Subject: In-pipe inspection crawler for our test lines

Hello,

Our research group studies how machines hold and move in pipes. We need an in-pipe inspection crawler robot that we can build ourselves, about 25 a year, for our own rigs and those of partner laboratories.

The lines are straight and dry, some steel and some plastic, with bores from 350 to 480 mm and weld beads up to 2 mm high. Most lie level, and a few short ones stand upright. The crawler goes in through a launch section 650 mm long. One person lifts it, so please stay under 5 kg without payload.

It carries a 1 kg instrument at the front, runs at 8 m/min or more, and pulls 40 N of tether drag in a level pipe. It must also climb the upright lines with its payload. If the power fails there, it must keep its grip and stay where it is. Because we study traction, we want to set from the surface how hard it grips, and to log that force.

Our tether ends in an M12 L-coded five-way connector. It brings 12 V, 75 W continuous, a stop line and an RS-485 pair. The stop line must cut the wheel drive without relying on firmware. A separate strain cord with a 4 mm shackle must be able to haul a dead machine back with up to 200 N.

Students will open it, change it and repair it, so we want easy access and standard spares. Cost matters, but not above all else: think of a middle-priced laboratory machine.

Our workshop and its suppliers cover welding, casting, machining, sheet work, moulding in plastics and rubber, printing, gear cutting, grinding, wire forming, coating and circuit assembly.

Kind regards

The designer's answer:

**What the pipe asks for**

Robot and payload weigh 4.5 + 1 = 5.5 kg, or 54 N. The hard cases are the upright line, the smallest bore, and a ring weld that lifts three wheels at once.

**Design decisions**

1. **Press on the wall all round.** Even at the full 5 kg plus payload, a four-wheeled cart on the pipe's floor pulls only about 0.6 × 59 = 35 N, less than the 40 N asked, and can't climb. Magnets fail in plastic pipe. So two sets of three legs, 120° apart, press six wheels outward. Two sets also keep the body in line with the pipe.

2. **50 N on each driven wheel.** Two driven wheels at a friction of 0.6 pull 2 × 50 × 0.6 = 60 N. The four lower wheels also carry the weight, and press with 77 N each. In a vertical pipe each set's 204 N spreads evenly, 68 N a wheel, which gives 82 N against 54 N. A gearmotor weighs 0.59 kg, so driving the other four wheels would add 2.4 kg and break the mass limit.

3. **Legs that lean outward, 217 mm from hinge to axle.** The hinges lie 52 mm off the axis and the tyres are 52 mm across. The bore reached is 2 × (52 + 217 sin a + 26): 339 mm at 25° and 488 mm at 50°. Circlips on the rods stop the sliders there. Folded, the machine is 584 mm long over its wheels.

4. **Screws open the legs.** Links join each leg to a slider on three rods. The leverage changes sixfold, so a slider needs about 700 N at 25°, 350 N at 37° and 115 N at 50°. A spring matched to both ends would give about 510 N at 37°. It couldn't be set from the surface, and someone would have to squeeze the legs to load the machine. Ball screws, 10 mm with 6 mm lead, give any force in that range and fold the legs again.

5. **One motor for both sets.** A second opening motor adds 0.59 kg; the gear shaft and its two pinions add about 0.11 kg. The front gear (48 teeth, module 0.7) drives a 26-tooth pinion, and a like pair turns the rear screw. That screw is left-handed, so the sliders move in opposite directions. At 700 N each the screws need 1400 × 0.006 / 2π = 1.34 N m, about 1.6 with losses.

6. **Grip without power.** Ball screws run back under load. The front screw's thrust therefore presses a collar on a phenolic ring: 700 N × 10.5 mm × 0.15 to 0.3 = 1.1 to 2.2 N m. With roughly 0.6 N m in the gearhead this exceeds the 1.34 N m that drives the screws back. The price is opening torque, up to 3.8 N m of the motor's 4.8.

7. **A force that can be logged.** The rear screw hangs on a thrust bearing and a 2 kN ring load cell in the rear hub. The controller works out the thrust from the leg angle and runs the motor until the cell reads it. The front set isn't measured; it follows through the gears.

8. **Tyres are the only springs.** The screws don't yield, so each tyre has 12 mm of solid 60 Shore rubber. It gives an estimated 1.7 mm at 50 N and 3.7 mm at 185 N, so a 2 mm bead raises a driven wheel's load to about 185 N, and a lower wheel's, which starts from 77 N, to about 220 N. With three wheels on a ring weld in a 350 mm bore, where the leverage is 3.13, the slider sees (185 + 2 × 220) × 3.13 = 2.0 kN, the very end of the load cell's range. A firmer grip would overload it, so a cell with a higher range must take its place. The driven tyres are natural rubber. The idlers are a nitrile with a friction of 0.4, because the lower wheels must slide up the wall to centre the machine, which needs less than tan 30° = 0.58.

9. **Drive motors lie along the legs.** A 122 mm motor in line with the axle would reach 136 mm sideways. In a 350 mm pipe the wall is only 92 mm away at that height. Mitre gears turn the corner instead. At 57 rpm the wheels run at 0.155 m/s, and 1.5 N m gives 58 N at each tread, more than the tyre can grip with in a level pipe.

10. **Support beside the bevel.** The teeth push sideways with 189 N, 48.8 mm from the gearhead: 9.2 N m on bearings good for about 2. A brass pillow block, the steady, stands on the leg's cheek close behind the bevel. Its bush takes 250 N, or 6.3 MPa on 8 × 5 mm.

11. **An open frame on three rods.** Hubs and end plates sit between circlips on 6 mm hardened stainless shafting. The rods guide the sliders and carry the thrust. Bending at the grooves is estimated at up to 360 MPa, too much for soft stainless.

**Making 25 a year**

- Hubs, sliders and motor brackets: milled aluminium; the pin holes of hubs and sliders are reamed in jigs.
- End plates, cheeks, links and lugs: laser-cut aluminium; only the seats and holes that matter are finished afterwards.
- Legs: sawn 19 × 19 × 2 mm tube, with lugs welded on before the lugs' pin holes are reamed.
- Axles, dowels and collar: turned stainless. Spur gears: hobbed brass.
- Wheel flanges, driver box and lid: printed PA12, without tooling.
- Tyres: one press mould serves all 150 a year, in both compounds.
- Bought: gearmotors with encoders, ball screws, mitre gears, bearings, load cell, pins, circlips and screws.

**Wires**

- Three six-core leads join motors and encoders to the driver board, with a plug at each end. The leg leads run inside the tubes and leave a loop at the hinge.
- The load cell has its own four-core lead. The M12 L-coded inlet has five ways, for 12 V, ground, the stop line and the RS-485 pair. It sits on an ear of the tail plate, beside the 5 mm hole for the 4 mm shackle.
- The stop line holds a relay in the motor supply; when it drops, the motors lose power. A second relay puts resistors across the wheel motors.

**Assembly and service**

1. Fit the rods and gear shaft to the rear hub. Build the rear screw, nut and slider aside, then hang them in the hub by load cell, thrust bearing and end screw. This comes before the central motor, which shuts that pocket.
2. Slide on the front hub with its motor, then the front gears, screw and slider.
3. Add the end plates, tether inlet and driver box.
4. Build each leg with its wheel, and pin it to hub and links.
5. Fit bevels, sleeves and drive motors.
6. In a gauge tube, open the front legs to the wall, turn the rear screw until its wheels touch, and tighten the rear gear's clamp.

For service, a leg comes off with two clevis pins, after unplugging its lead if it is driven.

**Check against the brief**

- Bores 350 to 480 mm: met, 339 to 488 mm.
- Launch length 650 mm: met, 584 mm at the longest, as long as the instrument doesn't stand out more than 650 - 584 = 66 mm beyond the front wheels.
- Mass under 5 kg: not shown. The estimate is 4.5 kg without the brakes and the second load cell; the masses of all parts must be added up with them, and the machine weighed.
- Payload 1 kg: met, and included in the wheel loads. With its centre near the front wheels it moves about 3 N of wall force from the front driven wheel to the rear one, so the pull stays the same. A clamp would have to hold on the three front rod ends, which stand out only about 4 mm, so the front end plate has three M3 threads on a 31 mm circle. An instrument's foot up to 38 mm across sits flat there, between the circlips.
- 8 m/min: met, 9.3.
- Pull of 40 N: 60 N calculated, less the idlers' rolling drag, which is still to be worked out; friction on steel and plastic to be tested.
- Beads of 2 mm: missed by estimate even in a level pipe with little tether drag, and to be tested there. A ring weld needs an estimated 113 N of push; the driven wheel on it gives at most 1.9 / 0.026 = 73 N, and the other grips with 50 × 0.6 = 30 N, together 103 N. Missed too with the full 40 N of drag (153 N) and in an upright line with payload (167 N). All three need more driven wheels, and driving all six makes at least 4.5 + 2.4 = 6.9 kg: may it weigh more than 5 kg?
- Climbing with payload: 82 N against 54 N calculated on a smooth wall. The 28 N between them must also lift the hanging tether and cord and overcome rolling drag, which has to be worked out for your tallest line; to be tested. A slip would drop 5.5 kg, so the line's foot needs a padded stop.
- Grip kept without power: met by calculation on a smooth wall. Missed with the rear wheels on a ring weld, where (2000 + 640) × 0.006 / 2π = 2.5 N m drives the screws back, against 1.6 to 2.6 N m from ring and gearhead: the opening motor needs a power-off brake that holds 2.5 N m at the screws, to be tested there.
- Staying put without power: missed. The wheel motors have no brakes, so in an upright line it creeps down at an estimated 55 mm/s. Each needs a power-off brake for all its tyre can hold, 82 / 2 × 0.026 = 1.1 N m at the wheel; room for all three brakes has to be found within 5 kg and 75 W.
- Grip set and logged: met at the rear once its cell has the higher range; the front is only inferred, and needs a second cell behind its brake ring. In a 350 mm bore the opening motor limits how far the grip can be raised above 50 N.
- 12 V, 75 W continuous: met only without the brakes, 3 × 2 A × 12 V = 72 W plus about 2 W, which leaves 1 W to release them. Short peaks reach about 86 W, which the supply must allow: does yours? With all six wheels driven, seven motors at 2 A would draw 7 × 24 = 168 W, so the board must then share out the 75 W and slow the wheels over welds.
- Stop without firmware: met, by relay.
- Hauling back with 200 N: met by calculation in a smooth level pipe, where the driven tyres slide at about 60 N, and upward in an upright one, at 82 + 54 = 136 N; beads to be tested in a level one. Upward over a ring weld it's missed, at 136 + 113 = 249 N: may the cord pull harder there? With all six wheels driven, robot and payload weigh at least 7.9 kg, or 77 N, and even the smooth upright pull rises to 2 × 0.6 × (150 + 77) / 3 + 77 = 168 N, plus the drag of four more gearheads; that would have to be tested. The legs stay open, so it can't be hauled into a smaller bore.
- Dry lines: suits them only, as motors and gears are open.
- Access: met for legs, wheel motors and driver board; missed for the load cell, which comes out only when the frame is taken apart. It must move to the tail plate, with the rear screw's thrust bearing. Missed too for the opening motor: its shaft reaches 22 mm into the front hub and gear, and only about 1 mm is free behind the motor, so the front end has to come apart first. An easier way out must be designed.
- Standard spares: met for bearings, pins, circlips and screws. Missed for tyres and wheel motors: a worn tyre is replaced with its disc and axle, which are pressed together for good, and a wheel motor comes off together with its sleeve, which is bonded to its shaft. Both joints must become ones that students can undo.
- Cost: not costed; parts and work for 25 a year have to be priced.

The model that follows still lacks what we say here must change. The three brakes, the second load cell, the first one's move, the other changes and sums named above, and your answers on weight, cord and supply hold up its release, and the padded stop its first climb.

design.py (build123d, millimetres) builds the pieces and their assembly, and ends with product, the parts list, where each made piece names the folder of its shop programs. Its other words: bodies: what moves as one, the first standing still; joins: how the copies of a body hold; joints: a tree, each at 0 in the pose drawn; stops: copies that meet at the end of a range; loops: pins that close a linkage; couples: gears, screws, belts and cables; cables: drawn only; order: each copy with the way it comes from, and how far; show: about six seconds of the product at work; yearly: how many are made in a year; spec: the ratings, loads, sizes and flows of such a product; drives: what moves each axis; tools: tool points with their payload; tolerances: datums, sizes and fits that matter, by piece. Part 1 of 3:

FILE: design.py
"""Six-legged wall-pressing in-pipe crawler. x is the pipe axis; the front end (-x) carries the opening motor."""
from math import acos, atan2, cos, degrees, hypot, pi, radians, sin, sqrt, tan

from build123d import *


# ---- Standard parts
CLEAR = {3: 3.4, 4: 4.5, 6: 6.6}  # clearance holes
PITCH = {3: 0.5, 4: 0.7, 5: 0.8, 6: 1.0}
TAP_M3 = 3
LOW_HEAD = {3: (5.5, 2, 2), 4: (7, 2.8, 2.5), 6: (10, 4, 4)}  # DIN 7984: head across, head high, key
CAP_HEAD = (5.5, 3, 2.5)  # ISO 4762, M3
BUTTON_HEAD, BUTTON_FLANGE = (9.5, 2.75, 3), (11.8, 1)  # ISO 7380-2, M5: head across, head high, key; flange across and thick
SUNK_HEAD = (8.96, 2.5)  # ISO 10642, M4: head across, key
NUT, THIN_NUT = {3: (5.5, 2.4), 4: (7, 3.2)}, (5.5, 1.5)  # ISO 4032, and ISO 4035 for M3: flats, height
SHAFT_D, BEARING_D, BEARING_W = 8, 16, 4  # bearing 618/8
SEALED_W = 5  # bearing 688-2RS, in the cheeks
BEARING_SEAT = 3.5  # depth of the bearing pockets; H7, as only the turning inner rings are pressed
CHEEK_SEAT = BEARING_SEAT + 0.1  # end float for the axle, whatever the tube's width
RELIEF_D, RELIEF = 13.5, 0.3  # frees the inner ring at the pocket's floor
SHAFT_PASS = 8.5
JOURNAL_D = 8.005  # in the bearings, k5; their C3 clearance takes up the press
SLIP_D = 7.97  # where a gear slides on, or a shaft runs in a bush
THRUST_D, THRUST_W, THRUST_WASHER = 16, 5, 1.5  # thrust ball bearing F8-16M
BUSH_D, BUSH_L, BUSH_FLANGE_D, BUSH_FLANGE_T = 10, 3.5, 15, 1  # flanged plain bush
NECK_BUSH_BORE, NECK_BUSH_D, NECK_BUSH_L = 14, 16, 10  # plain bush round the front gear's neck
KEY_W, KEY_SEAT_W, KEYWAY_W = 1.98, 1.96, 2  # DIN 6885 A, 2 x 2: tight in its shaft, sliding in its hub
KEY_FLOOR, KEYWAY_TO = 2.8, 5  # from the axis
CLIP = {6: (5.7, 0.8, 0.7), 8: (7.6, 0.9, 0.8)}  # DIN 471: groove across, groove wide, clip thick
CLIP_PLAY = 0.05
PIN_HOLE, PIN_D, PIN_HEAD_D, PIN_HEAD_H = 6, 5.94, 10, 2  # ISO 2341 B, 6 h11 in 6 H7
HINGE_PIN_L, LINK_PIN_L, PIN_TAIL = 32, 12, 3.2
SET_SCREW_L, GRUB_L, FLAT_AT = 5, 4, 3.2  # gear screws stand 1.2 off their hubs when they bear on the flats
GRUB_TURN = -120  # a second screw in each hub of the wheel drives
LEAD_IN, ROD_CHAMFER = 0.3, 0.5

# ---- Frame; lengths along the pipe count from the middle
PLANES = (0, 120, 240)
HUB_IN, HUB_T = 62, 14.5
HUB_OUT = HUB_IN + HUB_T
FORK_W, FORK_GAP, FORK_ROOT, FORK_TIP = 27.6, 19.4, 39.5, 59
FORK_CORNER_R = 1.6  # cutter radius in the forks
HINGE_X, HINGE_R = HUB_IN + HUB_T / 2, 52
ROD_R, ROD_HOLE, ROD_D, ROD_END = 24.6, 6, 5.94, 224
PLATE_IN, PLATE_T, CORNER_R = 214, 5, 5.5
PLATE_OUT = PLATE_IN + PLATE_T
CLIP_FACES = ((HUB_IN, -1), (HUB_OUT, 1), (PLATE_IN, -1), (PLATE_OUT, 1))  # each face that a circlip backs, and its side
HUB_EDGE = FORK_W / 2 * cos(radians(30)) + FORK_ROOT * sin(radians(30))
ROD_SPOTS = [(ROD_R * sin(radians(a)), -ROD_R * cos(radians(a))) for a in PLANES]
MOUNT_R = 15.5  # M3 threads for the instrument's foot, which fits between the circlips if it is up to 38 across
MOUNT_SPOTS = [(MOUNT_R * sin(radians(a)), -MOUNT_R * cos(radians(a))) for a in PLANES]

# ---- Opening drive
MODULE, GEAR_TEETH, PINION_TEETH, BACKLASH = 0.7, 48, 26, 0.05
GEAR_SHAFT_R = MODULE * (GEAR_TEETH + PINION_TEETH) / 2
END_PLAY = 0.1  # of each screw's gear, off its bush
PINION_AT, GEAR_AT = HUB_OUT + BEARING_W - BEARING_SEAT, HUB_OUT + BUSH_FLANGE_T + END_PLAY
PINION_HUB_L, PINION_FACE = 6.6, 6
GEAR_HUB_D, GEAR_HUB_L, GEAR_FACE, GEAR_NOSE_D, GEAR_NOSE_L = 14, 7, 5, 12, 5.8  # the teeth pass 1.5 from the head of the pinion's screw
GEAR_RIM = GEAR_HUB_L + GEAR_FACE
PINION_L, GEAR_L = PINION_HUB_L + PINION_FACE, GEAR_RIM + GEAR_NOSE_L
PINION_SCREW, GEAR_SCREW = PINION_HUB_L / 2, GEAR_L - GEAR_NOSE_L / 2
GEAR_TURN = 45  # set screw below level
NECK_D, NECK_L = NECK_BUSH_BORE - 0.03, 9.5  # the front gear reaches into its hub, and slides on the motor's key
NECK_BUSH_SEAT, KEY_PASS = NECK_BUSH_L - BUSH_FLANGE_T, 11
CLAMP_D, CLAMP_L, CLAMP_TURN = 20, GEAR_RIM + 10, 135  # the rear gear clamps its screw at any angle
CLAMP_SLIT, CROSS_SLIT, CROSS_SLIT_AT = 2, 1, GEAR_RIM + 1
CLAMP_SCREW, CLAMP_SCREW_L, CLAMP_SEAT, CLAMP_SEAT_D = (6.8, CLAMP_L - 4), 12, 4, 6
GEAR_SHAFT_END = 92
SCREW_D, SCREW_LEAD = 10, 6
FRONT_SCREW_FROM, REAR_SCREW_FROM, SCREW_END = GEAR_AT + GEAR_L, GEAR_AT + CLAMP_L, PLATE_OUT - 0.7
GROOVE_FROM = FRONT_SCREW_FROM + 1.2
END_BEARING_AT = PLATE_IN - 1  # 0.5 off its pocket's floor, so that it takes no thrust
BRAKE_D, BRAKE_BORE, BRAKE_T = 25, 17, 2  # the front screw's thrust presses a collar on this lining
BRAKE_SEAT_D, BRAKE_SEAT = BRAKE_D + 0.1, 0.5  # in the end plate
THRUST_COLLAR_L, THRUST_COLLAR_T = 8.5, 3
BRAKE_AT = PLATE_IN + BRAKE_SEAT - BRAKE_T
FRONT_THRUST_AT = BRAKE_AT - THRUST_COLLAR_L
MOTOR_KEY, GEAR_KEY, COLLAR_KEY = (14, 14), (10, FRONT_SCREW_FROM - 5.2), (8, FRONT_THRUST_AT + THRUST_COLLAR_L / 2)  # length, and middle along the shaft
CELL_D, CELL_T, CELL_LEAD_D, CELL_GLAND_D, CELL_GLAND_TO = 20, 5, 2, 3, 12  # ring load cell under the rear screw's thrust bearing
THRUST_POCKET_D, THRUST_POCKET = CELL_D + 0.2, HUB_T - BUSH_L + BUSH_FLANGE_T  # in the rear hub's inner face
CELL_SLOT_W, CELL_SLOT_TO = CELL_GLAND_D + 0.4, 19  # for its lead, on the far side
REAR_THRUST_AT = HUB_IN + THRUST_POCKET - CELL_T - THRUST_W
END_SCREW_D, END_SCREW_L, END_THREAD_L = 5, 10, 12  # the rear ball screw hangs on its thrust bearing by a flanged screw in its end
NUT_D, NUT_L, NUT_FLANGE_D, NUT_FLATS, NUT_FLANGE_T = 19, 31, 35, 23, 4.5
NUT_SPOTS = [(i * 12.5, j * 5.3) for i in (1, -1) for j in (1, -1)]
SLIDER_T, SLIDER_BORE, SLIDER_RISE, SLIDER_FILLET, SLIDER_PIN_R = 10, 11, 5, 2.1, 27.5
SLIDER_HOLE = 6.1  # for rods and pins, with room for the hard anodising

# ---- Legs; x runs along the leg from its hinge, y along the hinge, z outward
LEG_ANGLE, LEG_FOLDED, LEG_OPEN = 37, 25, 50
TUBE, TUBE_WALL, TUBE_R, TUBE_FROM, TUBE_TO = 19, 2, 3, -7.5, 189.5
AXLE_AT = 217
LUG_AT, LUG_DROP, LUG_T, LUG_R, LUG_H = 66.5, 17.5, 3.5, 10, 14
TAB_L, TAB_PLAY = 10, 0.1  # the lug's tab sits in a slot of the tube
LINK_L, LINK_W, LINK_T, LINK_PLAY = 66.5, 10, 2, 0.2
CHEEK_FROM, CHEEK_W, CHEEK_T, CHEEK_BOLTS = 165, 22, 5, (170.5, 182.5)
SPACER_HOLE, SPACER_D, SPIGOT_D, SPACER_BORE = 8, 8.03, 7.98, 6.4  # hollow dowels round the bolts: pressed in the tube, sliding in the cheeks
SPIGOT_SEAT = 2.5
SPACER_L = TUBE + 2 * SPIGOT_SEAT - 0.1  # it bottoms before the tube's walls can give
BOLT_L = 35

# ---- Wheels
TYRE_D, TYRE_W = 52, 8
SEAM_W, SEAM_DEPTH, SEAM_FROM, SEAM_RUN_OUT = 0.4, 0.3, 17, 12.5  # a line across each tyre, which shows its wear
DISC_D = 27.5  # all beyond it is rubber, the legs' only spring: at 60 Shore A it gives 1.7 under 50 N, and 3.7 under 185 N
FLANGE_D, FLANGE_T, FLANGE_LIP_D, FLANGE_LIP_T, BOSS_D = 26, 1.5, 27, 0.8, 13
WHEEL_SPOTS = [(0, 10), (0, -10)]
TYRE_SPOTS = [(15, 7), (15, -7)]
SEAT_D, SEAT_PLAY = 10, 0.3  # centres the flanges
WHEEL_BORE, COLLAR_D, COLLAR_END = 12, 12.05, TYRE_W / 2 - 0.15  # a knurled collar, pressed into the wheel
SEAT_END = TUBE / 2 + BEARING_SEAT - SEALED_W
AXLE_END = TUBE / 2 + CHEEK_T

# ---- Wheel drive
MOTOR_SIDE = 32  # motor axis beside the leg
BRACKET_AT, BRACKET_T, BRACKET_BOLTS = 160, 3, (143.5, 158.5)
EAR_GAP, EAR_OUT, EAR_R, EAR_FILLET, SADDLE_R = TUBE + 0.1, 28.4, 8, 2, TUBE_R - 0.4  # the gap is milled to suit the batch of tube
BRACKET_DOWEL_SEAT = (EAR_OUT + EAR_GAP) / 2 + SPIGOT_SEAT  # through the outer ear and into the inner one
REST_AT, REST_D, REST_HOLE, REST_PEG_D = 90, 10, 6, 6.06  # a button between tube and motor
BEVEL_MODULE, BEVEL_TEETH = 0.8, 24
BEVEL_FRONT, BEVEL_BACKLASH = 6.8, 0.08  # lengths count from the cones' apex
BEVEL_R = BEVEL_MODULE * BEVEL_TEETH / 2
MOTOR_BEVEL_L, MOTOR_BEVEL_HUB = 18, 14
SLEEVE_SPIGOT, SLEEVE_END, SLEEVE_SCREW = 10, 48, 41  # the motor bevel's long hub
CROSS_PIN_D, CROSS_PIN_AT = 2.5, 15
AXLE_BEVEL_L, AXLE_BEVEL_HUB, AXLE_BEVEL_SCREW, AXLE_SCREW_L = 16.2, 16, 13.6, 6
MOTOR_BEVEL_TURN = 360 / BEVEL_TEETH
AXLE_BEVEL_TURN = 180 + 2.5 * 360 / BEVEL_TEETH
DRIVE_AXLE_END = MOTOR_SIDE - BEVEL_FRONT - 0.4

# ---- Steady: it stands on the cheek behind the sleeve, and its eye is flush with the sleeve
STEADY_AT = AXLE_AT - MOTOR_BEVEL_L - BUSH_FLANGE_T  # the eye's face; the bevel's hub bears on the bush's flange
STEADY_EYE_L, STEADY_TOE_L, STEADY_HEEL_L = 4, 7, 6  # the low heel leaves a driver room at the cheek's bolt
STEADY_BUSH_L = STEADY_EYE_L + BUSH_FLANGE_T
STEADY_FOOT_W, STEADY_FOOT_H, STEADY_LEAN = 9, 7, 5.5  # the foot lies outward of the motor's axis
STEADY_SOLE_H, STEADY_SOLE_R = 1, 2
STEADY_SEAT, STEADY_PLAY = 0.5, 0.1  # a recess in the cheek places the foot
STEADY_H = MOTOR_SIDE - AXLE_END + STEADY_SEAT
STEADY_FOOT_L = STEADY_HEEL_L + STEADY_EYE_L + STEADY_TOE_L
STEADY_FOOT_AT = STEADY_TOE_L - STEADY_FOOT_L / 2
STEADY_SCREW_D, STEADY_SCREW_L, STEADY_SCREW_PITCH, STEADY_SUNK = 4, 10, 10, 0.1
STEADY_SCREWS = [STEADY_FOOT_AT + side * STEADY_SCREW_PITCH / 2 for side in (-1, 1)]
SLEEVE_SHOULDER, SLEEVE_FILLET = AXLE_AT - STEADY_AT + STEADY_EYE_L + 0.5, 0.5  # behind the eye

# ---- Gearmotor; z runs along the shaft from the mounting face, x toward the encoder's header
MOTOR_D, PILOT_D, PILOT_H, MOTOR_SHAFT_L = 38, 22, 2, 22
MOTOR_SPOTS = [(i * 10.5, j * 10.5) for i in (1, -1) for j in (1, -1)]
MOTOR_THREAD_L = 8
RING_FROM, RING_TO, CAN_FROM, CAN_TO, CAN_WALL = 5.5, 34, 39, 105.5, 1.2
SLEEVE_D, SLEEVE_FROM, SLEEVE_TO, SLEEVE_GAP, VENT_AT = 40, 45.5, 80, 2.5, 88.5
CAN_SHOULDER_R, END_BELL_T, BELL_BOSS_R, BELL_SLOT_R, BELL_SLOT_W = 2, 0.5, 7, 13, 4
TERMINAL, BRUSH_CLIP = (9, 4, 3.5), (7, 5.5)
RING_SCREWS, RING_SCREW_D, RING_SCREW_H = (RING_FROM + 4.5, RING_TO - 4), 6, 0.8
ENCODER_AT, ENCODER_T, CAP_D, CAP_TO, TAG_R = 111, 1.6, 25, 122, 15
HEADER, HEADER_WALL = (4.8, 10.5, 3.6), 0.6
HEADER_AT = ENCODER_AT + ENCODER_T + HEADER[2] / 2
HEADER_PLUG_TO = CAP_D / 2 + HEADER[0] + 1.5
LEAD_D, LEAD_BEND, GROMMET_HOLE = 3, 9, 10  # six-core leads; the motor's plug passes the grommet's hole
GROMMET_AT = BRACKET_AT - HEADER_AT - 2 * LEAD_BEND

# ---- Tether; it ends on an ear of the rear end plate, on the far side
INLET_SPOT, INLET_HOLE, INLET_THREAD, INLET_BACK = (37, 8.3), 12.2, 12, 10  # M12 x 1 panel plug, IEC 61076-2-111
TAIL_EAR, TAIL_EAR_LOW, TAIL_EAR_ROOT, TAIL_EAR_R = 46.5, 1.5, -12, 8
TOW_SPOT, TOW_HOLE = (20, -1.5), 5  # for the 4 mm shackle of the tether's strain cord
HARNESS_D, P_CLIP_T, P_CLIP_W, P_CLIP_REACH = 5, 0.8, 8, 8
P_CLIP_AT, P_CLIP_THREAD_L = -14, 8  # along the rear hub's far edge

# ---- Driver box behind the opening motor; z runs out from its back
BOX_X, BOX_Y = -4, 24.6
BOX_L, BOX_W, BOX_H, BOX_WALL, BOX_R = 100, 38, 14.6, 1.6, 3
FOOT_PLAY, BOX_THREAD_L = 0.5, 6  # the rear foot slides on its screw
FOOT_D, FOOT_Y, FRONT_FOOT_Z, REAR_FOOT_Z = 8, 30, 0, -9
BOARD_L, BOARD_W, BOARD_T, BOARD_Z, BOARD_R, BOARD_HOLE = 96, 34, 1.6, 6.5, 1.5, 2.4
BOARD_TOP = BOARD_Z + BOARD_T
BOARD_SPOTS = [(i * 44, j * 13.8) for i in (1, -1) for j in (1, -1)]
POST_D, POST_FLOOR = 6.6, 3
MOTOR_SOCKETS = {"front": -26, "rear": 21, "opening": 41}
TETHER_SOCKET, SENSOR_SOCKET = -1.5, (31.5, -12.7)
RELAY_AT, RELAY, HOOD_WALL = -14.5, (12.7, 29, 15.7), 1.2  # the stop relay stands under a hood of the lid
TETHER_PINS = [(TETHER_SOCKET + 0.55, 3.96 * (2 - k)) for k in range(5)]
HOOKS, HOOK_Y, HOOK_D, HOOK_L = (-44, 44), -BOX_W / 2 - 2.2, 7, 6  # keep the leg leads off the gear shaft
XH_W, XH_H, XH_L = 5.75, 7, {6: 17.4, 4: 12.4}  # JST B6B-XH-A and B4B-XH-A
VH, VH_BASE, VH_WALL, VH_POST, VH_LATCH, VH_TOP = (8.5, 19.8, 9.4), 3.2, 1.7, 1.14, 2, 16.5  # JST B5P-VH with its VHR-5N plug
PLUG_TOP = 9.8


def lug_pin(angle):
    """Where the lug's pin lies, along and off the axis, at a leg angle."""
    c, s = cos(radians(angle)), sin(radians(angle))
    return HINGE_X + LUG_AT * c + LUG_DROP * s, HINGE_R + LUG_AT * s - LUG_DROP * c


def slider_pin(angle):
    """Where the slider's pins lie along the axis at a leg angle."""
    x, r = lug_pin(angle)
    return x + sqrt(LINK_L**2 - (r - SLIDER_PIN_R) ** 2)


def leverage(angle):
    """The wheels' radial travel for each mm of the slider's."""
    return AXLE_AT * (sin(radians(angle + 0.1)) - sin(radians(angle - 0.1))) / (slider_pin(angle - 0.1) - slider_pin(angle + 0.1))


SLIDER_X = slider_pin(LEG_ANGLE)
STROKE = [round(slider_pin(a) - SLIDER_X, 1) for a in (LEG_OPEN, LEG_FOLDED)]
STOP_FACES = [(SLIDER_X + end + side * SLIDER_T / 2, side) for end, side in zip(STROKE, (-1, 1))]  # circlips end the sliders' travel both ways
LINK_ANGLE = degrees(atan2(lug_pin(LEG_ANGLE)[1] - SLIDER_PIN_R, lug_pin(LEG_ANGLE)[0] - SLIDER_X))
AXIS_Z = (HINGE_R + AXLE_AT * sin(radians(LEG_ANGLE)) + CHEEK_W / 2) * sin(radians(30)) + AXLE_END * cos(radians(30))
UP = (Align.CENTER, Align.CENTER, Align.MIN)
DOWN = (Align.CENTER, Align.CENTER, Align.MAX)


def polar(r, angle):
    return r * cos(radians(angle)), r * sin(radians(angle))


def turned(point, angle):
    return polar(hypot(*point), degrees(atan2(point[1], point[0])) + angle)


def section(*points):
    """Half section of a round piece, as (radius, z)."""
    with BuildSketch(Plane.XZ) as half:
        Polygon(*points, align=None)
    return half.sketch


def drill(d, spots, z0, z1):
    with Locations(*[(x, y, z0) for x, y in spots]):
        Cylinder(d / 2, z1 - z0, align=UP, mode=Mode.SUBTRACT)


def countersink(d, spots, z, way):
    """Lead-in of holes that open at z toward way (1 or -1)."""
    with Locations(*[Location((x, y, z), (0 if way > 0 else 180, 0, 0)) for x, y in spots]):
        Cone(d / 2 - LEAD_IN, d / 2 + LEAD_IN, 2 * LEAD_IN, align=DOWN, mode=Mode.SUBTRACT)


def bearing_pocket(spot, z, way, deep=BEARING_SEAT):
    """Seat for an 8 x 16 bearing that opens at z toward way."""
    drill(BEARING_D, [spot], *sorted((z, z - way * deep)))
    drill(RELIEF_D, [spot], *sorted((z, z - way * (deep + RELIEF))))
    countersink(BEARING_D, [spot], z, way)


def set_screw_hole(z, turn=0):
    with Locations(Rot(0, 0, turn) * Location((0, 0, z), (0, 90, 0))):
        Cylinder(TAP_M3 / 2, GEAR_HUB_D, align=UP, mode=Mode.SUBTRACT)


def flat(z0, z1):
    with Locations((FLAT_AT + 2, 0, z0)):
        Box(4, SCREW_D, z1 - z0, align=UP, mode=Mode.SUBTRACT)


def key_outline(length, width):
    """On the side opposite the flats."""
    with BuildSketch(Plane.YZ.offset(-KEY_FLOOR)) as outline:
        SlotOverall(length, width, rotation=90)
    return outline.sketch


def key_seat(length, z):
    extrude(key_outline(length, KEY_SEAT_W).moved(Pos(0, 0, z)), KEY_W, dir=(-1, 0, 0), mode=Mode.SUBTRACT)


def keyway(z0, z1):
    with Locations((-KEYWAY_TO / 2, 0, z0)):
        Box(KEYWAY_TO, KEYWAY_W, z1 - z0, align=UP, mode=Mode.SUBTRACT)


def groove(size, z0):
    d, width, _ = CLIP[size]
    revolve(section((d / 2, z0), (size, z0), (size, z0 + width), (d / 2, z0 + width)), Axis.Z, mode=Mode.SUBTRACT)


# ======== Frame
def hub_outline():
    w, g = FORK_W / 2, FORK_GAP / 2
    fork = [(w, FORK_ROOT), (w, FORK_TIP), (g, FORK_TIP), (g, FORK_ROOT), (-g, FORK_ROOT), (-g, FORK_TIP), (-w, FORK_TIP), (-w, FORK_ROOT)]
    with BuildSketch() as outline:
        Polygon(*[turned(p, a) for a in PLANES for p in fork], align=None)
        fillet([v for v in outline.vertices() if abs(hypot(v.X, v.Y) - hypot(g, FORK_ROOT)) < 0.01], FORK_CORNER_R)
    return outline.sketch


def hub():
    """What both hubs share; z = 0 is the inner face."""
    with BuildPart() as plate:
        extrude(hub_outline(), HUB_T)
        drill(ROD_HOLE, ROD_SPOTS, 0, HUB_T)
        countersink(ROD_HOLE, ROD_SPOTS, HUB_T, 1)  # the inner edges stay square, as their circlips take the thrust; the rods' ends lead in
        drill(CLEAR[3], MOTOR_SPOTS, 0, HUB_T)
        drill(SHAFT_PASS, [(0, GEAR_SHAFT_R)], 0, HUB_T)
        bearing_pocket((0, GEAR_SHAFT_R), HUB_T, 1)
        with Locations(*[Rot(0, 0, a) * Pos(0, HINGE_R, HUB_T / 2) * Rot(0, 90, 0) for a in PLANES]):
            Cylinder(PIN_HOLE / 2, FORK_W, mode=Mode.SUBTRACT)
    return plate.part


FRONT_BOX_HOLE, REAR_BOX_HOLE = (-FOOT_Y, FRONT_FOOT_Z), (FOOT_Y, REAR_FOOT_Z)
PILOT_SEAT = PILOT_H + 0.5
P_CLIP_SEAT = Plane((*turned((HUB_EDGE, P_CLIP_AT), 30), HUB_T / 2), (*polar(1, 120), 0), (*polar(1, 30), 0))


def make_front_hub():
    with BuildPart() as front:
        add(hub())
        drill(CLEAR[3], [FRONT_BOX_HOLE], 0, HUB_T)  # holds the driver box
        drill(PILOT_D, [(0, 0)], 0, PILOT_SEAT)  # centres the gearmotor
        countersink(PILOT_D, [(0, 0)], 0, -1)
        drill(KEY_PASS, [(0, 0)], 0, HUB_T)
        drill(NECK_BUSH_D, [(0, 0)], HUB_T - NECK_BUSH_SEAT, HUB_T)
        countersink(NECK_BUSH_D, [(0, 0)], HUB_T, 1)
    return front.part


def make_rear_hub():
    with BuildPart() as rear:
        add(hub())
        drill(TAP_M3, [REAR_BOX_HOLE], 0, BOX_THREAD_L)  # this screw's tip is a pin for the driver box
        drill(CLEAR[3], [REAR_BOX_HOLE], BOX_THREAD_L, HUB_T)
        drill(THRUST_POCKET_D, [(0, 0)], 0, THRUST_POCKET)
        countersink(THRUST_POCKET_D, [(0, 0)], 0, -1)
        with BuildSketch():  # keeps the load cell from turning, and lets its lead out
            SlotCenterPoint((CELL_SLOT_TO / 2, 0), (CELL_SLOT_TO, 0), CELL_SLOT_W)
        extrude(amount=THRUST_POCKET, mode=Mode.SUBTRACT)
        drill(BUSH_D, [(0, 0)], 0, HUB_T)
        countersink(BUSH_D, [(0, 0)], HUB_T, 1)
        with Locations(P_CLIP_SEAT):
            Cylinder(TAP_M3 / 2, P_CLIP_THREAD_L, align=DOWN, mode=Mode.SUBTRACT)
            Cylinder((TAP_M3 - PITCH[3]) / 2, P_CLIP_THREAD_L + 2, align=DOWN, mode=Mode.SUBTRACT)
    return rear.part


def end_plate_outline():
    with BuildSketch() as outline:
        RegularPolygon(ROD_R + 2 * CORNER_R, 3, rotation=-90)
        fillet(outline.vertices(), CORNER_R)
    return outline.sketch


def tail_plate_outline():
    """The end plate's triangle, with its far corner drawn out into an ear."""
    tip = ROD_R + 2 * CORNER_R
    near, bottom, root = polar(tip, 150), (0, -tip), ((tip + TAIL_EAR_ROOT) * tan(radians(30)), TAIL_EAR_ROOT)
    with BuildSketch() as outline:
        Polygon(near, bottom, root, (TAIL_EAR, TAIL_EAR_LOW), (TAIL_EAR, near[1]), align=None)
        fillet([v for v in outline.vertices() if v.X < TAIL_EAR / 2], CORNER_R)
        fillet([v for v in outline.vertices() if v.X > TAIL_EAR - 1], TAIL_EAR_R)
    return outline.sketch


def end_plate(outline):
    """z = 0 is the inner face."""
    with BuildPart() as plate:
        extrude(outline, PLATE_T)
        drill(ROD_HOLE, ROD_SPOTS, 0, PLATE_T)
        countersink(ROD_HOLE, ROD_SPOTS, 0, -1)
        drill(SHAFT_PASS, [(0, 0)], 0, PLATE_T)
        bearing_pocket((0, 0), 0, -1)
    return plate.part


def make_end_plate():
    with BuildPart() as plate:
        add(end_plate(end_plate_outline()))
        drill(BRAKE_SEAT_D, [(0, 0)], 0, BRAKE_SEAT)
        drill(TAP_M3, MOUNT_SPOTS, 0, PLATE_T)
        countersink(BEARING_D, [(0, 0)], BRAKE_SEAT, -1)
    return plate.part


def make_tail_plate():
    with BuildPart() as plate:
        add(end_plate(tail_plate_outline()))
        drill(INLET_HOLE, [INLET_SPOT], 0, PLATE_T)
        drill(TOW_HOLE, [TOW_SPOT], 0, PLATE_T)
    return plate.part


ROD_GROOVES = sorted(face if side > 0 else face - CLIP[6][1] for face, side in (*CLIP_FACES, *STOP_FACES))


def make_rod():
    r, c = ROD_D / 2, ROD_CHAMFER
    with BuildPart() as rod:
        revolve(section((0, -ROD_END), (r - c, -ROD_END), (r, c - ROD_END), (r, ROD_END - c), (r - c, ROD_END), (0, ROD_END)), Axis.Z)
        for z in ROD_GROOVES:
            groove(6, z)
            groove(6, -z - CLIP[6][1])
    return rod.part


# ======== Opening drive
def slider_outline():
    """A triangle round the rods whose sides rise to a lug in each leg's plane."""
    corner = polar(ROD_R + CORNER_R / sin(radians(30 + SLIDER_RISE)), 30)
    t, tip = LUG_T / 2, SLIDER_PIN_R + SLIDER_T / 2
    root = corner[1] + (corner[0] - t) * tan(radians(SLIDER_RISE))
    third = [corner, (t, root), (t, tip), (-t, tip), (-t, root)]
    with BuildSketch() as outline:
        Polygon(*[turned(p, a) for a in PLANES for p in third], align=None)
        for point, radius in ((corner, CORNER_R), ((t, root), SLIDER_FILLET)):
            fillet([v for v in outline.vertices() if abs(hypot(v.X, v.Y) - hypot(*point)) < 0.01], radius)
    return outline.sketch


def make_slider():
    """z = 0 is the face that the ball nut sits on."""
    with BuildPart() as slider:
        extrude(slider_outline(), SLIDER_T)
        pins = [Rot(0, 0, a) * Pos(0, SLIDER_PIN_R, SLIDER_T / 2) * Rot(0, 90, 0) for a in PLANES]
        with Locations(*pins):
            Box(SLIDER_T, SLIDER_T, 2 * LUG_T, align=(Align.CENTER, Align.MIN, Align.CENTER), mode=Mode.SUBTRACT)
            Cylinder(SLIDER_T / 2, LUG_T, arc_size=180, align=(Align.CENTER, Align.MIN, Align.CENTER))
            Cylinder(SLIDER_HOLE / 2, LUG_T, mode=Mode.SUBTRACT)
        drill(SLIDER_HOLE, ROD_SPOTS, 0, SLIDER_T)
        countersink(SLIDER_HOLE, ROD_SPOTS, 0, -1)
        drill(SLIDER_BORE, [(0, 0)], 0, SLIDER_T)
        drill(CLEAR[4], NUT_SPOTS, 0, SLIDER_T)
    return slider.part


def half_tooth(r, pitch_r, thickness):
    """Half the angle, in degrees, of a 20 degree involute tooth at radius r."""
    base = pitch_r * cos(radians(20))
    involute = lambda x: tan(acos(base / max(x, base))) - acos(base / max(x, base))
    return degrees(thickness / 2 / pitch_r + involute(pitch_r) - involute(r))


def spur_teeth(teeth, z):
    pitch_r = MODULE * teeth / 2
    root, tip = pitch_r - 1.25 * MODULE, pitch_r + MODULE
    low = max(root, pitch_r * cos(radians(20)))
    flank = [(r, half_tooth(r, pitch_r, pi * MODULE / 2 - BACKLASH)) for r in (low, (low + tip) / 2, tip)]
    foot, top, step = flank[0][1], flank[2][1], 360 / teeth
    with BuildSketch(Plane.XY.offset(z)) as wheel:
        with BuildLine():
            for a in (k * step for k in range(teeth)):
                for side in (-1, 1):
                    ThreePointArc(*[polar(r, a + side * h) for r, h in flank])
                    if low > root:
                        Line(polar(root, a + side * foot), polar(low, a + side * foot))
                ThreePointArc(polar(tip, a - top), polar(tip, a), polar(tip, a + top))
                ThreePointArc(polar(root, a + foot), polar(root, a + step / 2), polar(root, a + step - foot))
        make_face()
    return wheel.sketch


HUB_CHAMFER = 0.5  # the pinion's hub touches only the bearing's inner ring


def gear_hub(length):
    r = GEAR_HUB_D / 2
    return section((0, 0), (r - HUB_CHAMFER, 0), (r, HUB_CHAMFER), (r, length), (0, length))


NECK_PROFILE = [(NECK_D / 2 - LEAD_IN, -NECK_L), (NECK_D / 2, LEAD_IN - NECK_L), (NECK_D / 2, 0), (NECK_BUSH_D / 2, 0), (NECK_BUSH_D / 2, GEAR_HUB_L)]


def make_spur_gear():
    """Keyed to the motor and to the front screw. It is free to slide on the motor's shaft, which so takes torque only; z = 0 faces the bush."""
    with BuildPart() as gear:
        revolve(section((0, -NECK_L), *NECK_PROFILE, (0, GEAR_HUB_L)), Axis.Z)
        extrude(spur_teeth(GEAR_TEETH, GEAR_HUB_L), GEAR_FACE, dir=(0, 0, 1))
        with Locations((0, 0, GEAR_L)):
            Cylinder(GEAR_NOSE_D / 2, GEAR_NOSE_L, align=DOWN)
        drill(SHAFT_D, [(0, 0)], -NECK_L, GEAR_L)
        countersink(SHAFT_D, [(0, 0)], -NECK_L, -1)
        countersink(SHAFT_D, [(0, 0)], GEAR_L, 1)
        keyway(-NECK_L, GEAR_L)
        set_screw_hole(GEAR_SCREW)
    return gear.part


CLAMP_SCREW_SEAT = Location((CLAMP_SCREW[0], CLAMP_SEAT, CLAMP_SCREW[1]), (-90, 0, 0))


def make_clamp_gear():
    """The rear screw's gear. Its slit hub is tightened last, and so sets the rear legs to the front legs' bore"""
    with BuildPart() as gear:
        revolve(gear_hub(GEAR_HUB_L), Axis.Z)
        extrude(spur_teeth(GEAR_TEETH, GEAR_HUB_L), GEAR_FACE, dir=(0, 0, 1))
        with Locations((0, 0, GEAR_RIM)):
            Cylinder(CLAMP_D / 2, CLAMP_L - GEAR_RIM, align=UP)
        drill(SHAFT_D, [(0, 0)], 0, CLAMP_L)
        countersink(SHAFT_D, [(0, 0)], 0, -1)
        countersink(SHAFT_D, [(0, 0)], CLAMP_L, 1)
        with Locations((0, -CLAMP_SLIT / 2, CROSS_SLIT_AT)):
            Box(CLAMP_D, CLAMP_D, CROSS_SLIT, align=(Align.CENTER, Align.MIN, Align.MIN), mode=Mode.SUBTRACT)
            Box(CLAMP_D, CLAMP_SLIT, CLAMP_L, align=Align.MIN, mode=Mode.SUBTRACT)
        with Locations(CLAMP_SCREW_SEAT):
            Cylinder(CLAMP_SEAT_D / 2, CLAMP_D, align=UP, mode=Mode.SUBTRACT)
            Cylinder(CLEAR[3] / 2, CLAMP_SEAT, align=DOWN, mode=Mode.SUBTRACT)
            Cylinder(TAP_M3 / 2, CLAMP_D, align=DOWN, mode=Mode.SUBTRACT)
    return gear.part


def make_pinion():
    with BuildPart() as pinion:
        revolve(gear_hub(PINION_HUB_L), Axis.Z)
        extrude(spur_teeth(PINION_TEETH, PINION_HUB_L), PINION_FACE, dir=(0, 0, 1))
        drill(SHAFT_D, [(0, 0)], 0, PINION_L)
        countersink(SHAFT_D, [(0, 0)], 0, -1)
        set_screw_hole(PINION_SCREW)
    return pinion.part


FLAT_L = 5


def make_gear_shaft():
    r, s, c, end = JOURNAL_D / 2, SLIP_D / 2, ROD_CHAMFER, GEAR_SHAFT_END
    half = [(r, PINION_AT), (s, PINION_AT), (s, end - c), (s - c, end), (0, end)]
    with BuildPart() as shaft:
        revolve(section(*[(x, -z) for x, z in half[::-1]], *half), Axis.Z)
        groove(8, PINION_AT + PINION_L)
        groove(8, -PINION_AT - PINION_L - CLIP[8][1])
        for z in (PINION_AT + PINION_SCREW, -PINION_AT - PINION_SCREW):
            flat(z - FLAT_L / 2, z + FLAT_L / 2)
    return shaft.part


def ball_screw(inner_end, start, shoulder, left):
    """Rolled 10 x 6 screw, sold with machined ends; z counts from the robot's middle."""
    r, j, s = SCREW_D / 2, JOURNAL_D / 2, SLIP_D / 2
    with BuildPart() as turn:
        with BuildLine():
            Helix(SCREW_LEAD, SCREW_LEAD, r, lefthand=left)
        with BuildSketch(Plane.XZ):
            with Locations((r, 0)):
                Circle(0.8)
        sweep(is_frenet=True)
    with BuildPart() as screw:
        revolve(section((0, inner_end), (s - LEAD_IN, inner_end), (s, inner_end + LEAD_IN), (s, start), (r, start), (r, shoulder),
                        (j, shoulder), (j, SCREW_END - LEAD_IN), (j - LEAD_IN, SCREW_END), (0, SCREW_END)), Axis.Z)
        for z in (GROOVE_FROM + k * SCREW_LEAD for k in range(int((shoulder - GROOVE_FROM - 0.9) / SCREW_LEAD))):
            if z > start + 1:
                add(turn.part.moved(Location((0, 0, z), (0, 0, 180))), mode=Mode.SUBTRACT)
    return screw.part


def make_front_ball_screw():
    inner_end = HUB_IN + MOTOR_SHAFT_L + 0.5
    with BuildPart() as screw:
        add(ball_screw(inner_end, FRONT_SCREW_FROM, FRONT_THRUST_AT, False))
        flat(GEAR_AT + GEAR_SCREW - FLAT_L / 2, FRONT_SCREW_FROM)
        key_seat(*GEAR_KEY)
        key_seat(*COLLAR_KEY)
    return screw.part


def make_rear_ball_screw():
    with BuildPart() as screw:
        add(ball_screw(REAR_THRUST_AT, REAR_SCREW_FROM, END_BEARING_AT, True))  # left hand, so that the sliders oppose
        drill(END_SCREW_D, [(0, 0)], REAR_THRUST_AT, REAR_THRUST_AT + END_THREAD_L)
    return screw.part


THRUST_COLLAR_PROFILE = [(GEAR_HUB_D / 2 - LEAD_IN, 0), (GEAR_HUB_D / 2, LEAD_IN), (GEAR_HUB_D / 2, THRUST_COLLAR_L - THRUST_COLLAR_T),
                         (BRAKE_D / 2, THRUST_COLLAR_L - THRUST_COLLAR_T), (BRAKE_D / 2, THRUST_COLLAR_L)]


def make_thrust_collar():
    """Turns with the front screw and bears on the brake ring; z = 0 lies on the screw's shoulder"""
    with BuildPart() as collar:
        revolve(section((0, 0), *THRUST_COLLAR_PROFILE, (0, THRUST_COLLAR_L)), Axis.Z)
        drill(SHAFT_D, [(0, 0)], 0, THRUST_COLLAR_L)
        countersink(SHAFT_D, [(0, 0)], 0, -1)
        keyway(0, THRUST_COLLAR_L)
    return collar.part


def make_brake_ring():
    """Runs dry. Its friction grows with the thrust, and so keeps both ball screws from running back"""
    return tube(BRAKE_D, BRAKE_BORE, BRAKE_T)


def make_load_cell():
    """z = 0 is the raised ring under the thrust bearing; its rim stands on the pocket's floor"""
    bore, r, ring, step = SHAFT_PASS / 2, CELL_D / 2, THRUST_D / 2, 0.4
    with BuildPart() as cell:
        revolve(section((bore, 0), (ring - 1, 0), (ring - 1, step), (r, step), (r, CELL_T), (ring, CELL_T), (ring, CELL_T - step), (bore, CELL_T - step)), Axis.Z)
        with Locations(Location((ring, 0, CELL_T / 2), (0, 90, 0))):
            Cylinder(CELL_GLAND_D / 2, CELL_GLAND_TO - ring, align=UP)
    return cell.part


def make_ball_nut():
    with BuildPart() as nut:
        with BuildSketch():
            Circle(NUT_FLANGE_D / 2)
            Rectangle(NUT_FLANGE_D + 1, NUT_FLATS, mode=Mode.INTERSECT)
        extrude(amount=-NUT_FLANGE_T)
        Cylinder(NUT_D / 2, NUT_L, align=DOWN)
        chamfer(nut.edges().group_by(Axis.Z)[0], 0.4)
        drill(SCREW_D + 0.1, [(0, 0)], -NUT_L, 0)
        drill(SCREW_D + 1.2, [(0, 0)], -NUT_L, 2 - NUT_L)
        drill(CLEAR[4], NUT_SPOTS, -NUT_FLANGE_T, 0)
    return nut.part


# ======== Legs
def cross_holes(d, stations, rotation):
    with Locations(*[Location((x, 0, 0), rotation) for x in stations]):
        Cylinder(d / 2, TUBE, mode=Mode.SUBTRACT)


SLOT_W = LUG_T + 2 * TAB_PLAY
SLOT_L = TAB_L + SLOT_W


def make_idler_leg():
    with BuildPart() as leg:
        with BuildSketch(Plane.YZ.offset(TUBE_FROM)):
            RectangleRounded(TUBE, TUBE, TUBE_R)
            RectangleRounded(TUBE - 2 * TUBE_WALL, TUBE - 2 * TUBE_WALL, TUBE_R - TUBE_WALL, mode=Mode.SUBTRACT)
        extrude(amount=TUBE_TO - TUBE_FROM)
        cross_holes(PIN_HOLE, [0], (90, 0, 0))
        cross_holes(SPACER_HOLE, CHEEK_BOLTS, (90, 0, 0))
        with BuildSketch(Plane.XY.offset(-TUBE / 2)):
            with Locations((LUG_AT, 0)):
                SlotOverall(SLOT_L, SLOT_W)
        extrude(amount=TUBE_WALL, mode=Mode.SUBTRACT)
    return leg.part


def make_drive_leg():
    with BuildPart() as leg:
        add(make_idler_leg())
        cross_holes(SPACER_HOLE, BRACKET_BOLTS[:1], (0, 0, 0))
        cross_holes(CLEAR[6], BRACKET_BOLTS[1:], (0, 0, 0))
        for x, d in ((GROMMET_AT, GROMMET_HOLE), (REST_AT, REST_HOLE)):
            with Locations(Location((x, 0, 0), (-90, 0, 0))):
                Cylinder(d / 2, TUBE, align=UP, mode=Mode.SUBTRACT)
    return leg.part


def lug_outline():
    """The pin is the origin, and the tube lies toward +y."""
    seat = LUG_DROP - TUBE / 2
    centre, tab = seat - LUG_H + LUG_R, seat + TUBE_WALL - 0.2
    with BuildSketch() as outline:
        with BuildLine():
            Polyline((LUG_R, centre), (LUG_R, seat), (TAB_L / 2, seat), (TAB_L / 2, tab), (-TAB_L / 2, tab), (-TAB_L / 2, seat), (-LUG_R, seat), (-LUG_R, centre))
            CenterArc((0, centre), LUG_R, 180, 180)
        make_face()
    return outline.sketch


def make_lug():
    with BuildPart() as lug:
        extrude(lug_outline(), LUG_T, dir=(0, 0, 1))
        drill(PIN_HOLE, [(0, 0)], 0, LUG_T)
    return lug.part


def link_outline():
    with BuildSketch() as outline:
        with Locations((LINK_L / 2, 0)):
            SlotCenterToCenter(LINK_L, LINK_W)
    return outline.sketch


def make_link_plate():
    with BuildPart() as link:
        extrude(link_outline(), LINK_T)
        drill(PIN_HOLE, [(0, 0), (LINK_L, 0)], 0, LINK_T)
    return link.part


CHEEK_SPOTS = [(x - AXLE_AT, 0) for x in CHEEK_BOLTS]


def cheek_outline():
    r, back = CHEEK_W / 2, CHEEK_FROM - AXLE_AT
    with BuildSketch() as outline:
        with BuildLine():
            Polyline((0, r), (back, r), (back, -r), (0, -r))
            CenterArc((0, 0), r, -90, 180)
        make_face()
    return outline.sketch

def make_cheek():
    """The axle is the origin, and z = 0 lies on the tube."""
    with BuildPart() as cheek:
        extrude(cheek_outline(), CHEEK_T, dir=(0, 0, 1))
        drill(CLEAR[6], CHEEK_SPOTS, 0, CHEEK_T)
        drill(SPACER_HOLE, CHEEK_SPOTS, 0, SPIGOT_SEAT)
        countersink(SPACER_HOLE, CHEEK_SPOTS, 0, -1)
        drill(SHAFT_PASS, [(0, 0)], 0, CHEEK_T)
        bearing_pocket((0, 0), 0, -1, deep=CHEEK_SEAT)
    return cheek.part


STEADY_SEAT_SPOT = (STEADY_AT + STEADY_FOOT_AT - AXLE_AT, -STEADY_LEAN)
STEADY_SPOTS = [(STEADY_AT + x - AXLE_AT, -STEADY_LEAN) for x in STEADY_SCREWS]
STEADY_COUNTERSINK = SUNK_HEAD[0] + 2 * STEADY_SUNK


def steady_foot(play=0):
    with BuildSketch() as outline:
        RectangleRounded(STEADY_FOOT_L + 2 * play, STEADY_FOOT_W + 2 * play, STEADY_SOLE_R + play)
    return outline.sketch


def make_drive_cheek():
    """The cheek on a drive leg's motor side, which also carries the steady."""
    with BuildPart() as cheek:
        add(make_cheek())
        extrude(steady_foot(STEADY_PLAY).moved(Pos(*STEADY_SEAT_SPOT, CHEEK_T)), -STEADY_SEAT, mode=Mode.SUBTRACT)
        with Locations(*[Location((x, y, 0), (180, 0, 0)) for x, y in STEADY_SPOTS]):
            CounterSinkHole(CLEAR[STEADY_SCREW_D] / 2, STEADY_COUNTERSINK / 2, counter_sink_angle=90)
    return cheek.part


def dowel_end(end):
    return [(SPIGOT_D / 2, end - LEAD_IN), (SPIGOT_D / 2 - LEAD_IN, end)]


SPACER_HALF = [(SPACER_D / 2, TUBE / 2 - 0.5), (SPIGOT_D / 2, TUBE / 2 - 0.1), *dowel_end(SPACER_L / 2)]
BRACKET_DOWEL_L = BRACKET_DOWEL_SEAT - 0.1


def hollow_dowel(half):
    bore, end = SPACER_BORE / 2, half[-1][1]
    with BuildPart() as dowel:
        revolve(section((bore, -end), *[(r, -z) for r, z in half[::-1]], *half, (bore, end)), Axis.Z)
    return dowel.part


def make_spacer():
    """Two of them place both cheeks on a tube and carry their shear."""
    return hollow_dowel(SPACER_HALF)


def make_bracket_dowel():
    """Places the motor bracket along the leg; it goes in with its bolt"""
    return hollow_dowel(dowel_end(BRACKET_DOWEL_L / 2))


# ======== Wheels
def make_wheel_disc():
    with BuildPart() as disc:
        Cylinder(DISC_D / 2, TYRE_W)
        drill(WHEEL_BORE, [(0, 0)], -TYRE_W, TYRE_W)
        countersink(WHEEL_BORE, [(0, 0)], TYRE_W / 2, 1)
        drill(CLEAR[3], WHEEL_SPOTS, -TYRE_W, TYRE_W)
    return disc.part


def make_wheel_flange():
    """A pair holds the wheel on the axle's collar; the boss stays clear of the bearing."""
    high = SEAT_END - TYRE_W / 2 - 0.5
    with BuildPart() as flange:
        Cylinder(FLANGE_LIP_D / 2, FLANGE_LIP_T, align=UP)
        Cylinder(FLANGE_D / 2, FLANGE_T, align=UP)
        Cylinder(BOSS_D / 2, high, align=UP)
        drill(SEAT_D + SEAT_PLAY, [(0, 0)], 0, high)
        countersink(SEAT_D + SEAT_PLAY, [(0, 0)], high, 1)
        drill(CLEAR[3], WHEEL_SPOTS, 0, FLANGE_T)
    return flange.part


CROWN_AT = (TYRE_D - TYRE_W) / 2


def make_tyre():
    """Solid rubber with a half-round tread and a line across it, vulcanised onto the disc."""
    with BuildSketch(Plane.XZ) as seam:
        with Locations((SEAM_FROM, 0)):
            Rectangle(TYRE_D / 2, 2 * TYRE_W, align=(Align.MIN, Align.CENTER))
        SlotCenterToCenter(2 * CROWN_AT, TYRE_W - 2 * SEAM_DEPTH, mode=Mode.SUBTRACT)
        with Locations(*[(SEAM_FROM, side * (TYRE_W / 2 - SEAM_DEPTH + SEAM_RUN_OUT)) for side in (1, -1)]):
            Circle(SEAM_RUN_OUT)
    with BuildPart() as tyre:
        with BuildSketch(Plane.XZ):
            Rectangle(CROWN_AT, TYRE_W, align=(Align.MIN, Align.CENTER))
            with Locations((CROWN_AT, 0)):
                Circle(TYRE_W / 2)
        revolve(axis=Axis.Z, revolution_arc=360)
        extrude(seam.sketch, SEAM_W / 2, both=True, mode=Mode.SUBTRACT)
        drill(DISC_D, [(0, 0)], -TYRE_W, TYRE_W)
        drill(CLEAR[3], TYRE_SPOTS, -TYRE_W, TYRE_W)
    return tyre.part


def make_idler_tyre():
    """From the same mould, in a self-lubricating compound with a friction of 0.4: to centre the robot the lower wheels slide up the wall, which needs under tan 30."""
    return make_tyre()


def axle_end(end):
    """From the collar outward: the flange's seat, shoulder, bearing journal, and a slip fit to the end."""
    c, r, j, s = COLLAR_D / 2, SEAT_D / 2, JOURNAL_D / 2, SLIP_D / 2
    return [(c, COLLAR_END - LEAD_IN), (c - LEAD_IN, COLLAR_END), (r, COLLAR_END), (r, SEAT_END - 0.2), (r - 0.2, SEAT_END), (j, SEAT_END), (j, SEAT_END + SEALED_W),
            (s, SEAT_END + SEALED_W + LEAD_IN), (s, end - LEAD_IN), (s - LEAD_IN, end), (0, end)]


def axle(end):
    with BuildPart() as shaft:
        revolve(section(*[(r, -z) for r, z in axle_end(AXLE_END)[::-1]], *axle_end(end)), Axis.Z)
    return shaft.part


def make_idler_axle():
    return axle(AXLE_END)


AXLE_GROOVE = MOTOR_SIDE - AXLE_BEVEL_L - CLIP[8][1] + CLIP_PLAY
AXLE_FLAT = (AXLE_GROOVE + 0.3, MOTOR_SIDE - AXLE_BEVEL_SCREW + FLAT_L / 2)


def make_drive_axle():
    with BuildPart() as shaft:
        add(axle(DRIVE_AXLE_END))
        groove(8, AXLE_GROOVE)  # its circlip places the bevel and takes its thrust
        flat(*AXLE_FLAT)
    return shaft.part


# ======== Wheel drive
EAR_FROM, EAR_TO = -MOTOR_SIDE - EAR_R, -MOTOR_SIDE + EAR_R
BRACKET_HOLES = [x - BRACKET_AT for x in BRACKET_BOLTS]
EAR_END = BRACKET_HOLES[0] - 1.5  # centre of the ears' round end


def bracket_outline(corner=SADDLE_R):
    """The motor is the origin; the ears straddle the tube toward -x."""
    r, knee, inner = MOTOR_D / 2, (EAR_TO + EAR_FILLET, EAR_OUT / 2), EAR_GAP / 2 - MOTOR_SIDE
    touch = degrees(atan2(knee[1], knee[0]) - acos(r / hypot(*knee)))
    side = [polar(r, touch), knee, (EAR_FROM, EAR_OUT / 2), (EAR_FROM, EAR_GAP / 2), (inner, EAR_GAP / 2)]
    with BuildSketch() as outline:
        with BuildLine():
            Polyline(*side, *[(x, -y) for x, y in side[::-1]])
            CenterArc((0, 0), r, -touch, 2 * touch)
        make_face()
        fillet([v for v in outline.vertices() if abs(v.X - inner) < 0.01], corner)
    return outline.sketch


def make_motor_bracket():
    """z = 0 is the face that the gearmotor sits on."""
    with BuildPart() as bracket:
        extrude(bracket_outline(), BRACKET_T, dir=(0, 0, 1))
        with BuildSketch(Plane.XZ.offset(EAR_GAP / 2), Plane.XZ.offset(-EAR_OUT / 2)):
            with BuildLine():
                Polyline((EAR_FROM, EAR_END), (EAR_FROM, 0), (EAR_TO + EAR_FILLET, 0))
                CenterArc((EAR_TO + EAR_FILLET, -EAR_FILLET), EAR_FILLET, 90, 90)
                Line((EAR_TO, -EAR_FILLET), (EAR_TO, EAR_END))
                CenterArc((-MOTOR_SIDE, EAR_END), EAR_R, 180, 180)
            make_face()
        extrude(amount=(EAR_OUT - EAR_GAP) / 2, dir=(0, -1, 0))
        drill(PILOT_D, [(0, 0)], 0, BRACKET_T)
        countersink(PILOT_D, [(0, 0)], 0, -1)
        drill(CLEAR[3], MOTOR_SPOTS, 0, BRACKET_T)
        with Locations(*[Location((-MOTOR_SIDE, 0, z), (90, 0, 0)) for z in BRACKET_HOLES]):
            Cylinder(CLEAR[6] / 2, EAR_OUT, mode=Mode.SUBTRACT)
        with Locations(Location((-MOTOR_SIDE, EAR_OUT / 2, BRACKET_HOLES[0]), (90, 0, 0))):
            Cylinder(SPACER_HOLE / 2, BRACKET_DOWEL_SEAT, align=UP, mode=Mode.SUBTRACT)
    return bracket.part


REST_H = MOTOR_SIDE - SLEEVE_D / 2 - TUBE / 2
REST_PROFILE = [(REST_PEG_D / 2 - LEAD_IN, -TUBE_WALL - 1), (REST_PEG_D / 2, -TUBE_WALL - 0.4), (REST_PEG_D / 2, 0), (REST_D / 2, 0), (REST_D / 2, REST_H - LEAD_IN), (REST_D / 2 - LEAD_IN, REST_H)]


def make_motor_rest():
    """A knock swings the motor's tail toward the tube; this takes it off the bracket's thin plate"""
    with BuildPart() as rest:
        revolve(section((0, REST_PROFILE[0][1]), *REST_PROFILE, (0, REST_H)), Axis.Z)
    return rest.part


def steady_outline():
    """The motor's axis is the origin; the foot lies toward -x, and both flanks run into the eye."""
    r, low, high = MOTOR_BEVEL_HUB / 2, (-STEADY_H, STEADY_LEAN - STEADY_FOOT_W / 2), (STEADY_SOLE_H - STEADY_H, STEADY_LEAN + STEADY_FOOT_W / 2)
    start, end = [degrees(atan2(y, x) + side * acos(r / hypot(x, y))) for (x, y), side in ((low, 1), (high, -1))]
    with BuildSketch() as outline:
        with BuildLine():
            Polyline(polar(r, end), high, (-STEADY_H, high[1]), low, polar(r, start))
            CenterArc((0, 0), r, start, (end - start) % 360)
        make_face()
    return outline.sketch


STEADY_SOLE = Plane((-STEADY_H, STEADY_LEAN, STEADY_FOOT_AT), (0, 0, 1), (1, 0, 0))
STEADY_FOOT_TOP = STEADY_FOOT_H - STEADY_H


def make_steady():
    """Carries the sleeve close behind the motor bevel, and leads the teeth's forces into the cheek; z = 0 is the eye's face"""
    with BuildPart() as steady:
        extrude(steady_outline().moved(Pos(0, 0, STEADY_TOE_L)), STEADY_FOOT_L, dir=(0, 0, -1))
        with Locations((STEADY_FOOT_TOP, 0, 0), (STEADY_FOOT_TOP, 0, -STEADY_EYE_L - STEADY_FOOT_L)):
            Box(2 * STEADY_H, 2 * STEADY_H, STEADY_FOOT_L, align=(Align.MIN, Align.CENTER, Align.MIN), mode=Mode.SUBTRACT)
        with BuildSketch(STEADY_SOLE):
            Rectangle(2 * STEADY_FOOT_L, 2 * STEADY_FOOT_W)
            add(steady_foot(), mode=Mode.SUBTRACT)
        extrude(amount=STEADY_SOLE_H, mode=Mode.SUBTRACT)
        drill(BUSH_D, [(0, 0)], -STEADY_EYE_L, 0)  # H7; the bush is greased with the bevels
        countersink(BUSH_D, [(0, 0)], 0, 1)
        with Locations(*[Location((-STEADY_H, STEADY_LEAN, z), (0, 90, 0)) for z in STEADY_SCREWS]):
            Cylinder(STEADY_SCREW_D / 2, STEADY_FOOT_H, align=UP, mode=Mode.SUBTRACT)
    return steady.part


def bevel_flank(height):
    """A point of a tooth gap's flank on the back cone, at a height over the pitch cone; the apex is the origin."""
    cone = BEVEL_R * sqrt(2)
    angle = 180 / (BEVEL_TEETH * sqrt(2)) - half_tooth(cone + height, cone, pi * BEVEL_MODULE / 2 - BEVEL_BACKLASH)
    out, wide = polar(cone + height, angle)
    return Vector(BEVEL_R + (out - cone) / sqrt(2), wide, BEVEL_R - (out - cone) / sqrt(2))


BEVEL_ROOT, BEVEL_TIP = -1.2 * BEVEL_MODULE, BEVEL_MODULE


def bevel_blank(length, hub_d):
    """Half section of a mitre gear's blank, from the front face to the hub's end."""
    tip_r, tip_z, hub_r = BEVEL_R + BEVEL_TIP / sqrt(2), BEVEL_R - BEVEL_TIP / sqrt(2), hub_d / 2
    return [(BEVEL_FRONT * tip_r / tip_z, BEVEL_FRONT), (tip_r, tip_z), (hub_r, tip_z + tip_r - hub_r), (hub_r, length - LEAD_IN), (hub_r - LEAD_IN, length)]


def bevel(length, hub_d):
    flank = [bevel_flank(h) for h in (BEVEL_ROOT, 0, BEVEL_TIP + 0.2)]
    other = [Vector(p.X, -p.Y, p.Z) for p in flank]
    ends = []
    for f in (0.6, 1.1):  # the gap tapers toward the apex
        with BuildLine() as rim:
            for side in (flank, other):
                ThreePointArc(*[p * f for p in side])
            for k in (0, 2):
                Line(flank[k] * f, other[k] * f)
        ends.append(Face(rim.wire()))
    with BuildPart() as gap:
        loft(ends, ruled=True)
    with BuildPart() as gear:
        revolve(section((0, BEVEL_FRONT), *bevel_blank(length, hub_d), (0, length)), Axis.Z)
        with PolarLocations(0, BEVEL_TEETH, 180 / BEVEL_TEETH):
            add(gap.part, mode=Mode.SUBTRACT)
        drill(SHAFT_D, [(0, 0)], 0, length)
        countersink(SHAFT_D, [(0, 0)], length, 1)
    return gear.part


def cross_pin_hole():
    with Locations(Location((0, 0, CROSS_PIN_AT), (90, 0, 0))):
        Cylinder(CROSS_PIN_D / 2, 2 * MOTOR_BEVEL_HUB, mode=Mode.SUBTRACT)


def make_motor_bevel():
    with BuildPart() as gear:
        add(bevel(MOTOR_BEVEL_L, MOTOR_BEVEL_HUB))
        cross_pin_hole()
    return gear.part


def make_axle_bevel():
    with BuildPart() as gear:
        add(bevel(AXLE_BEVEL_L, AXLE_BEVEL_HUB))
        for turn in (0, GRUB_TURN):
            set_screw_hole(AXLE_BEVEL_SCREW, turn)
    return gear.part


SLEEVE_FLOOR = AXLE_AT - BRACKET_AT - MOTOR_SHAFT_L - 1  # clear of the motor's shaft, as the steady places the bevel and takes its thrust
SLEEVE_UNREAMED = 0.4
SLEEVE_PROFILE = [(SPIGOT_D / 2 - LEAD_IN, SLEEVE_SPIGOT), (SPIGOT_D / 2, SLEEVE_SPIGOT + LEAD_IN), (SPIGOT_D / 2, SLEEVE_SHOULDER), (MOTOR_BEVEL_HUB / 2, SLEEVE_SHOULDER),
                  (MOTOR_BEVEL_HUB / 2, SLEEVE_END - LEAD_IN), (MOTOR_BEVEL_HUB / 2 - LEAD_IN, SLEEVE_END)]


def make_bevel_sleeve():
    """The stock bevel is pinned onto this long hub"""
    with BuildPart() as sleeve:
        revolve(section((0, SLEEVE_SPIGOT), *SLEEVE_PROFILE, (0, SLEEVE_END)), Axis.Z)  # its spigot is also the journal in the steady
        fillet(sleeve.edges().filter_by_position(Axis.Z, SLEEVE_SHOULDER, SLEEVE_SHOULDER).sort_by(SortBy.LENGTH)[0], SLEEVE_FILLET)
        drill(SHAFT_D - 0.2, [(0, 0)], SLEEVE_FLOOR, SLEEVE_END)
        drill(SHAFT_D, [(0, 0)], SLEEVE_FLOOR + SLEEVE_UNREAMED, SLEEVE_END)
        countersink(SHAFT_D, [(0, 0)], SLEEVE_END, 1)
        cross_pin_hole()
        for turn in (0, GRUB_TURN):
            set_screw_hole(SLEEVE_SCREW, turn)
    return sleeve.part
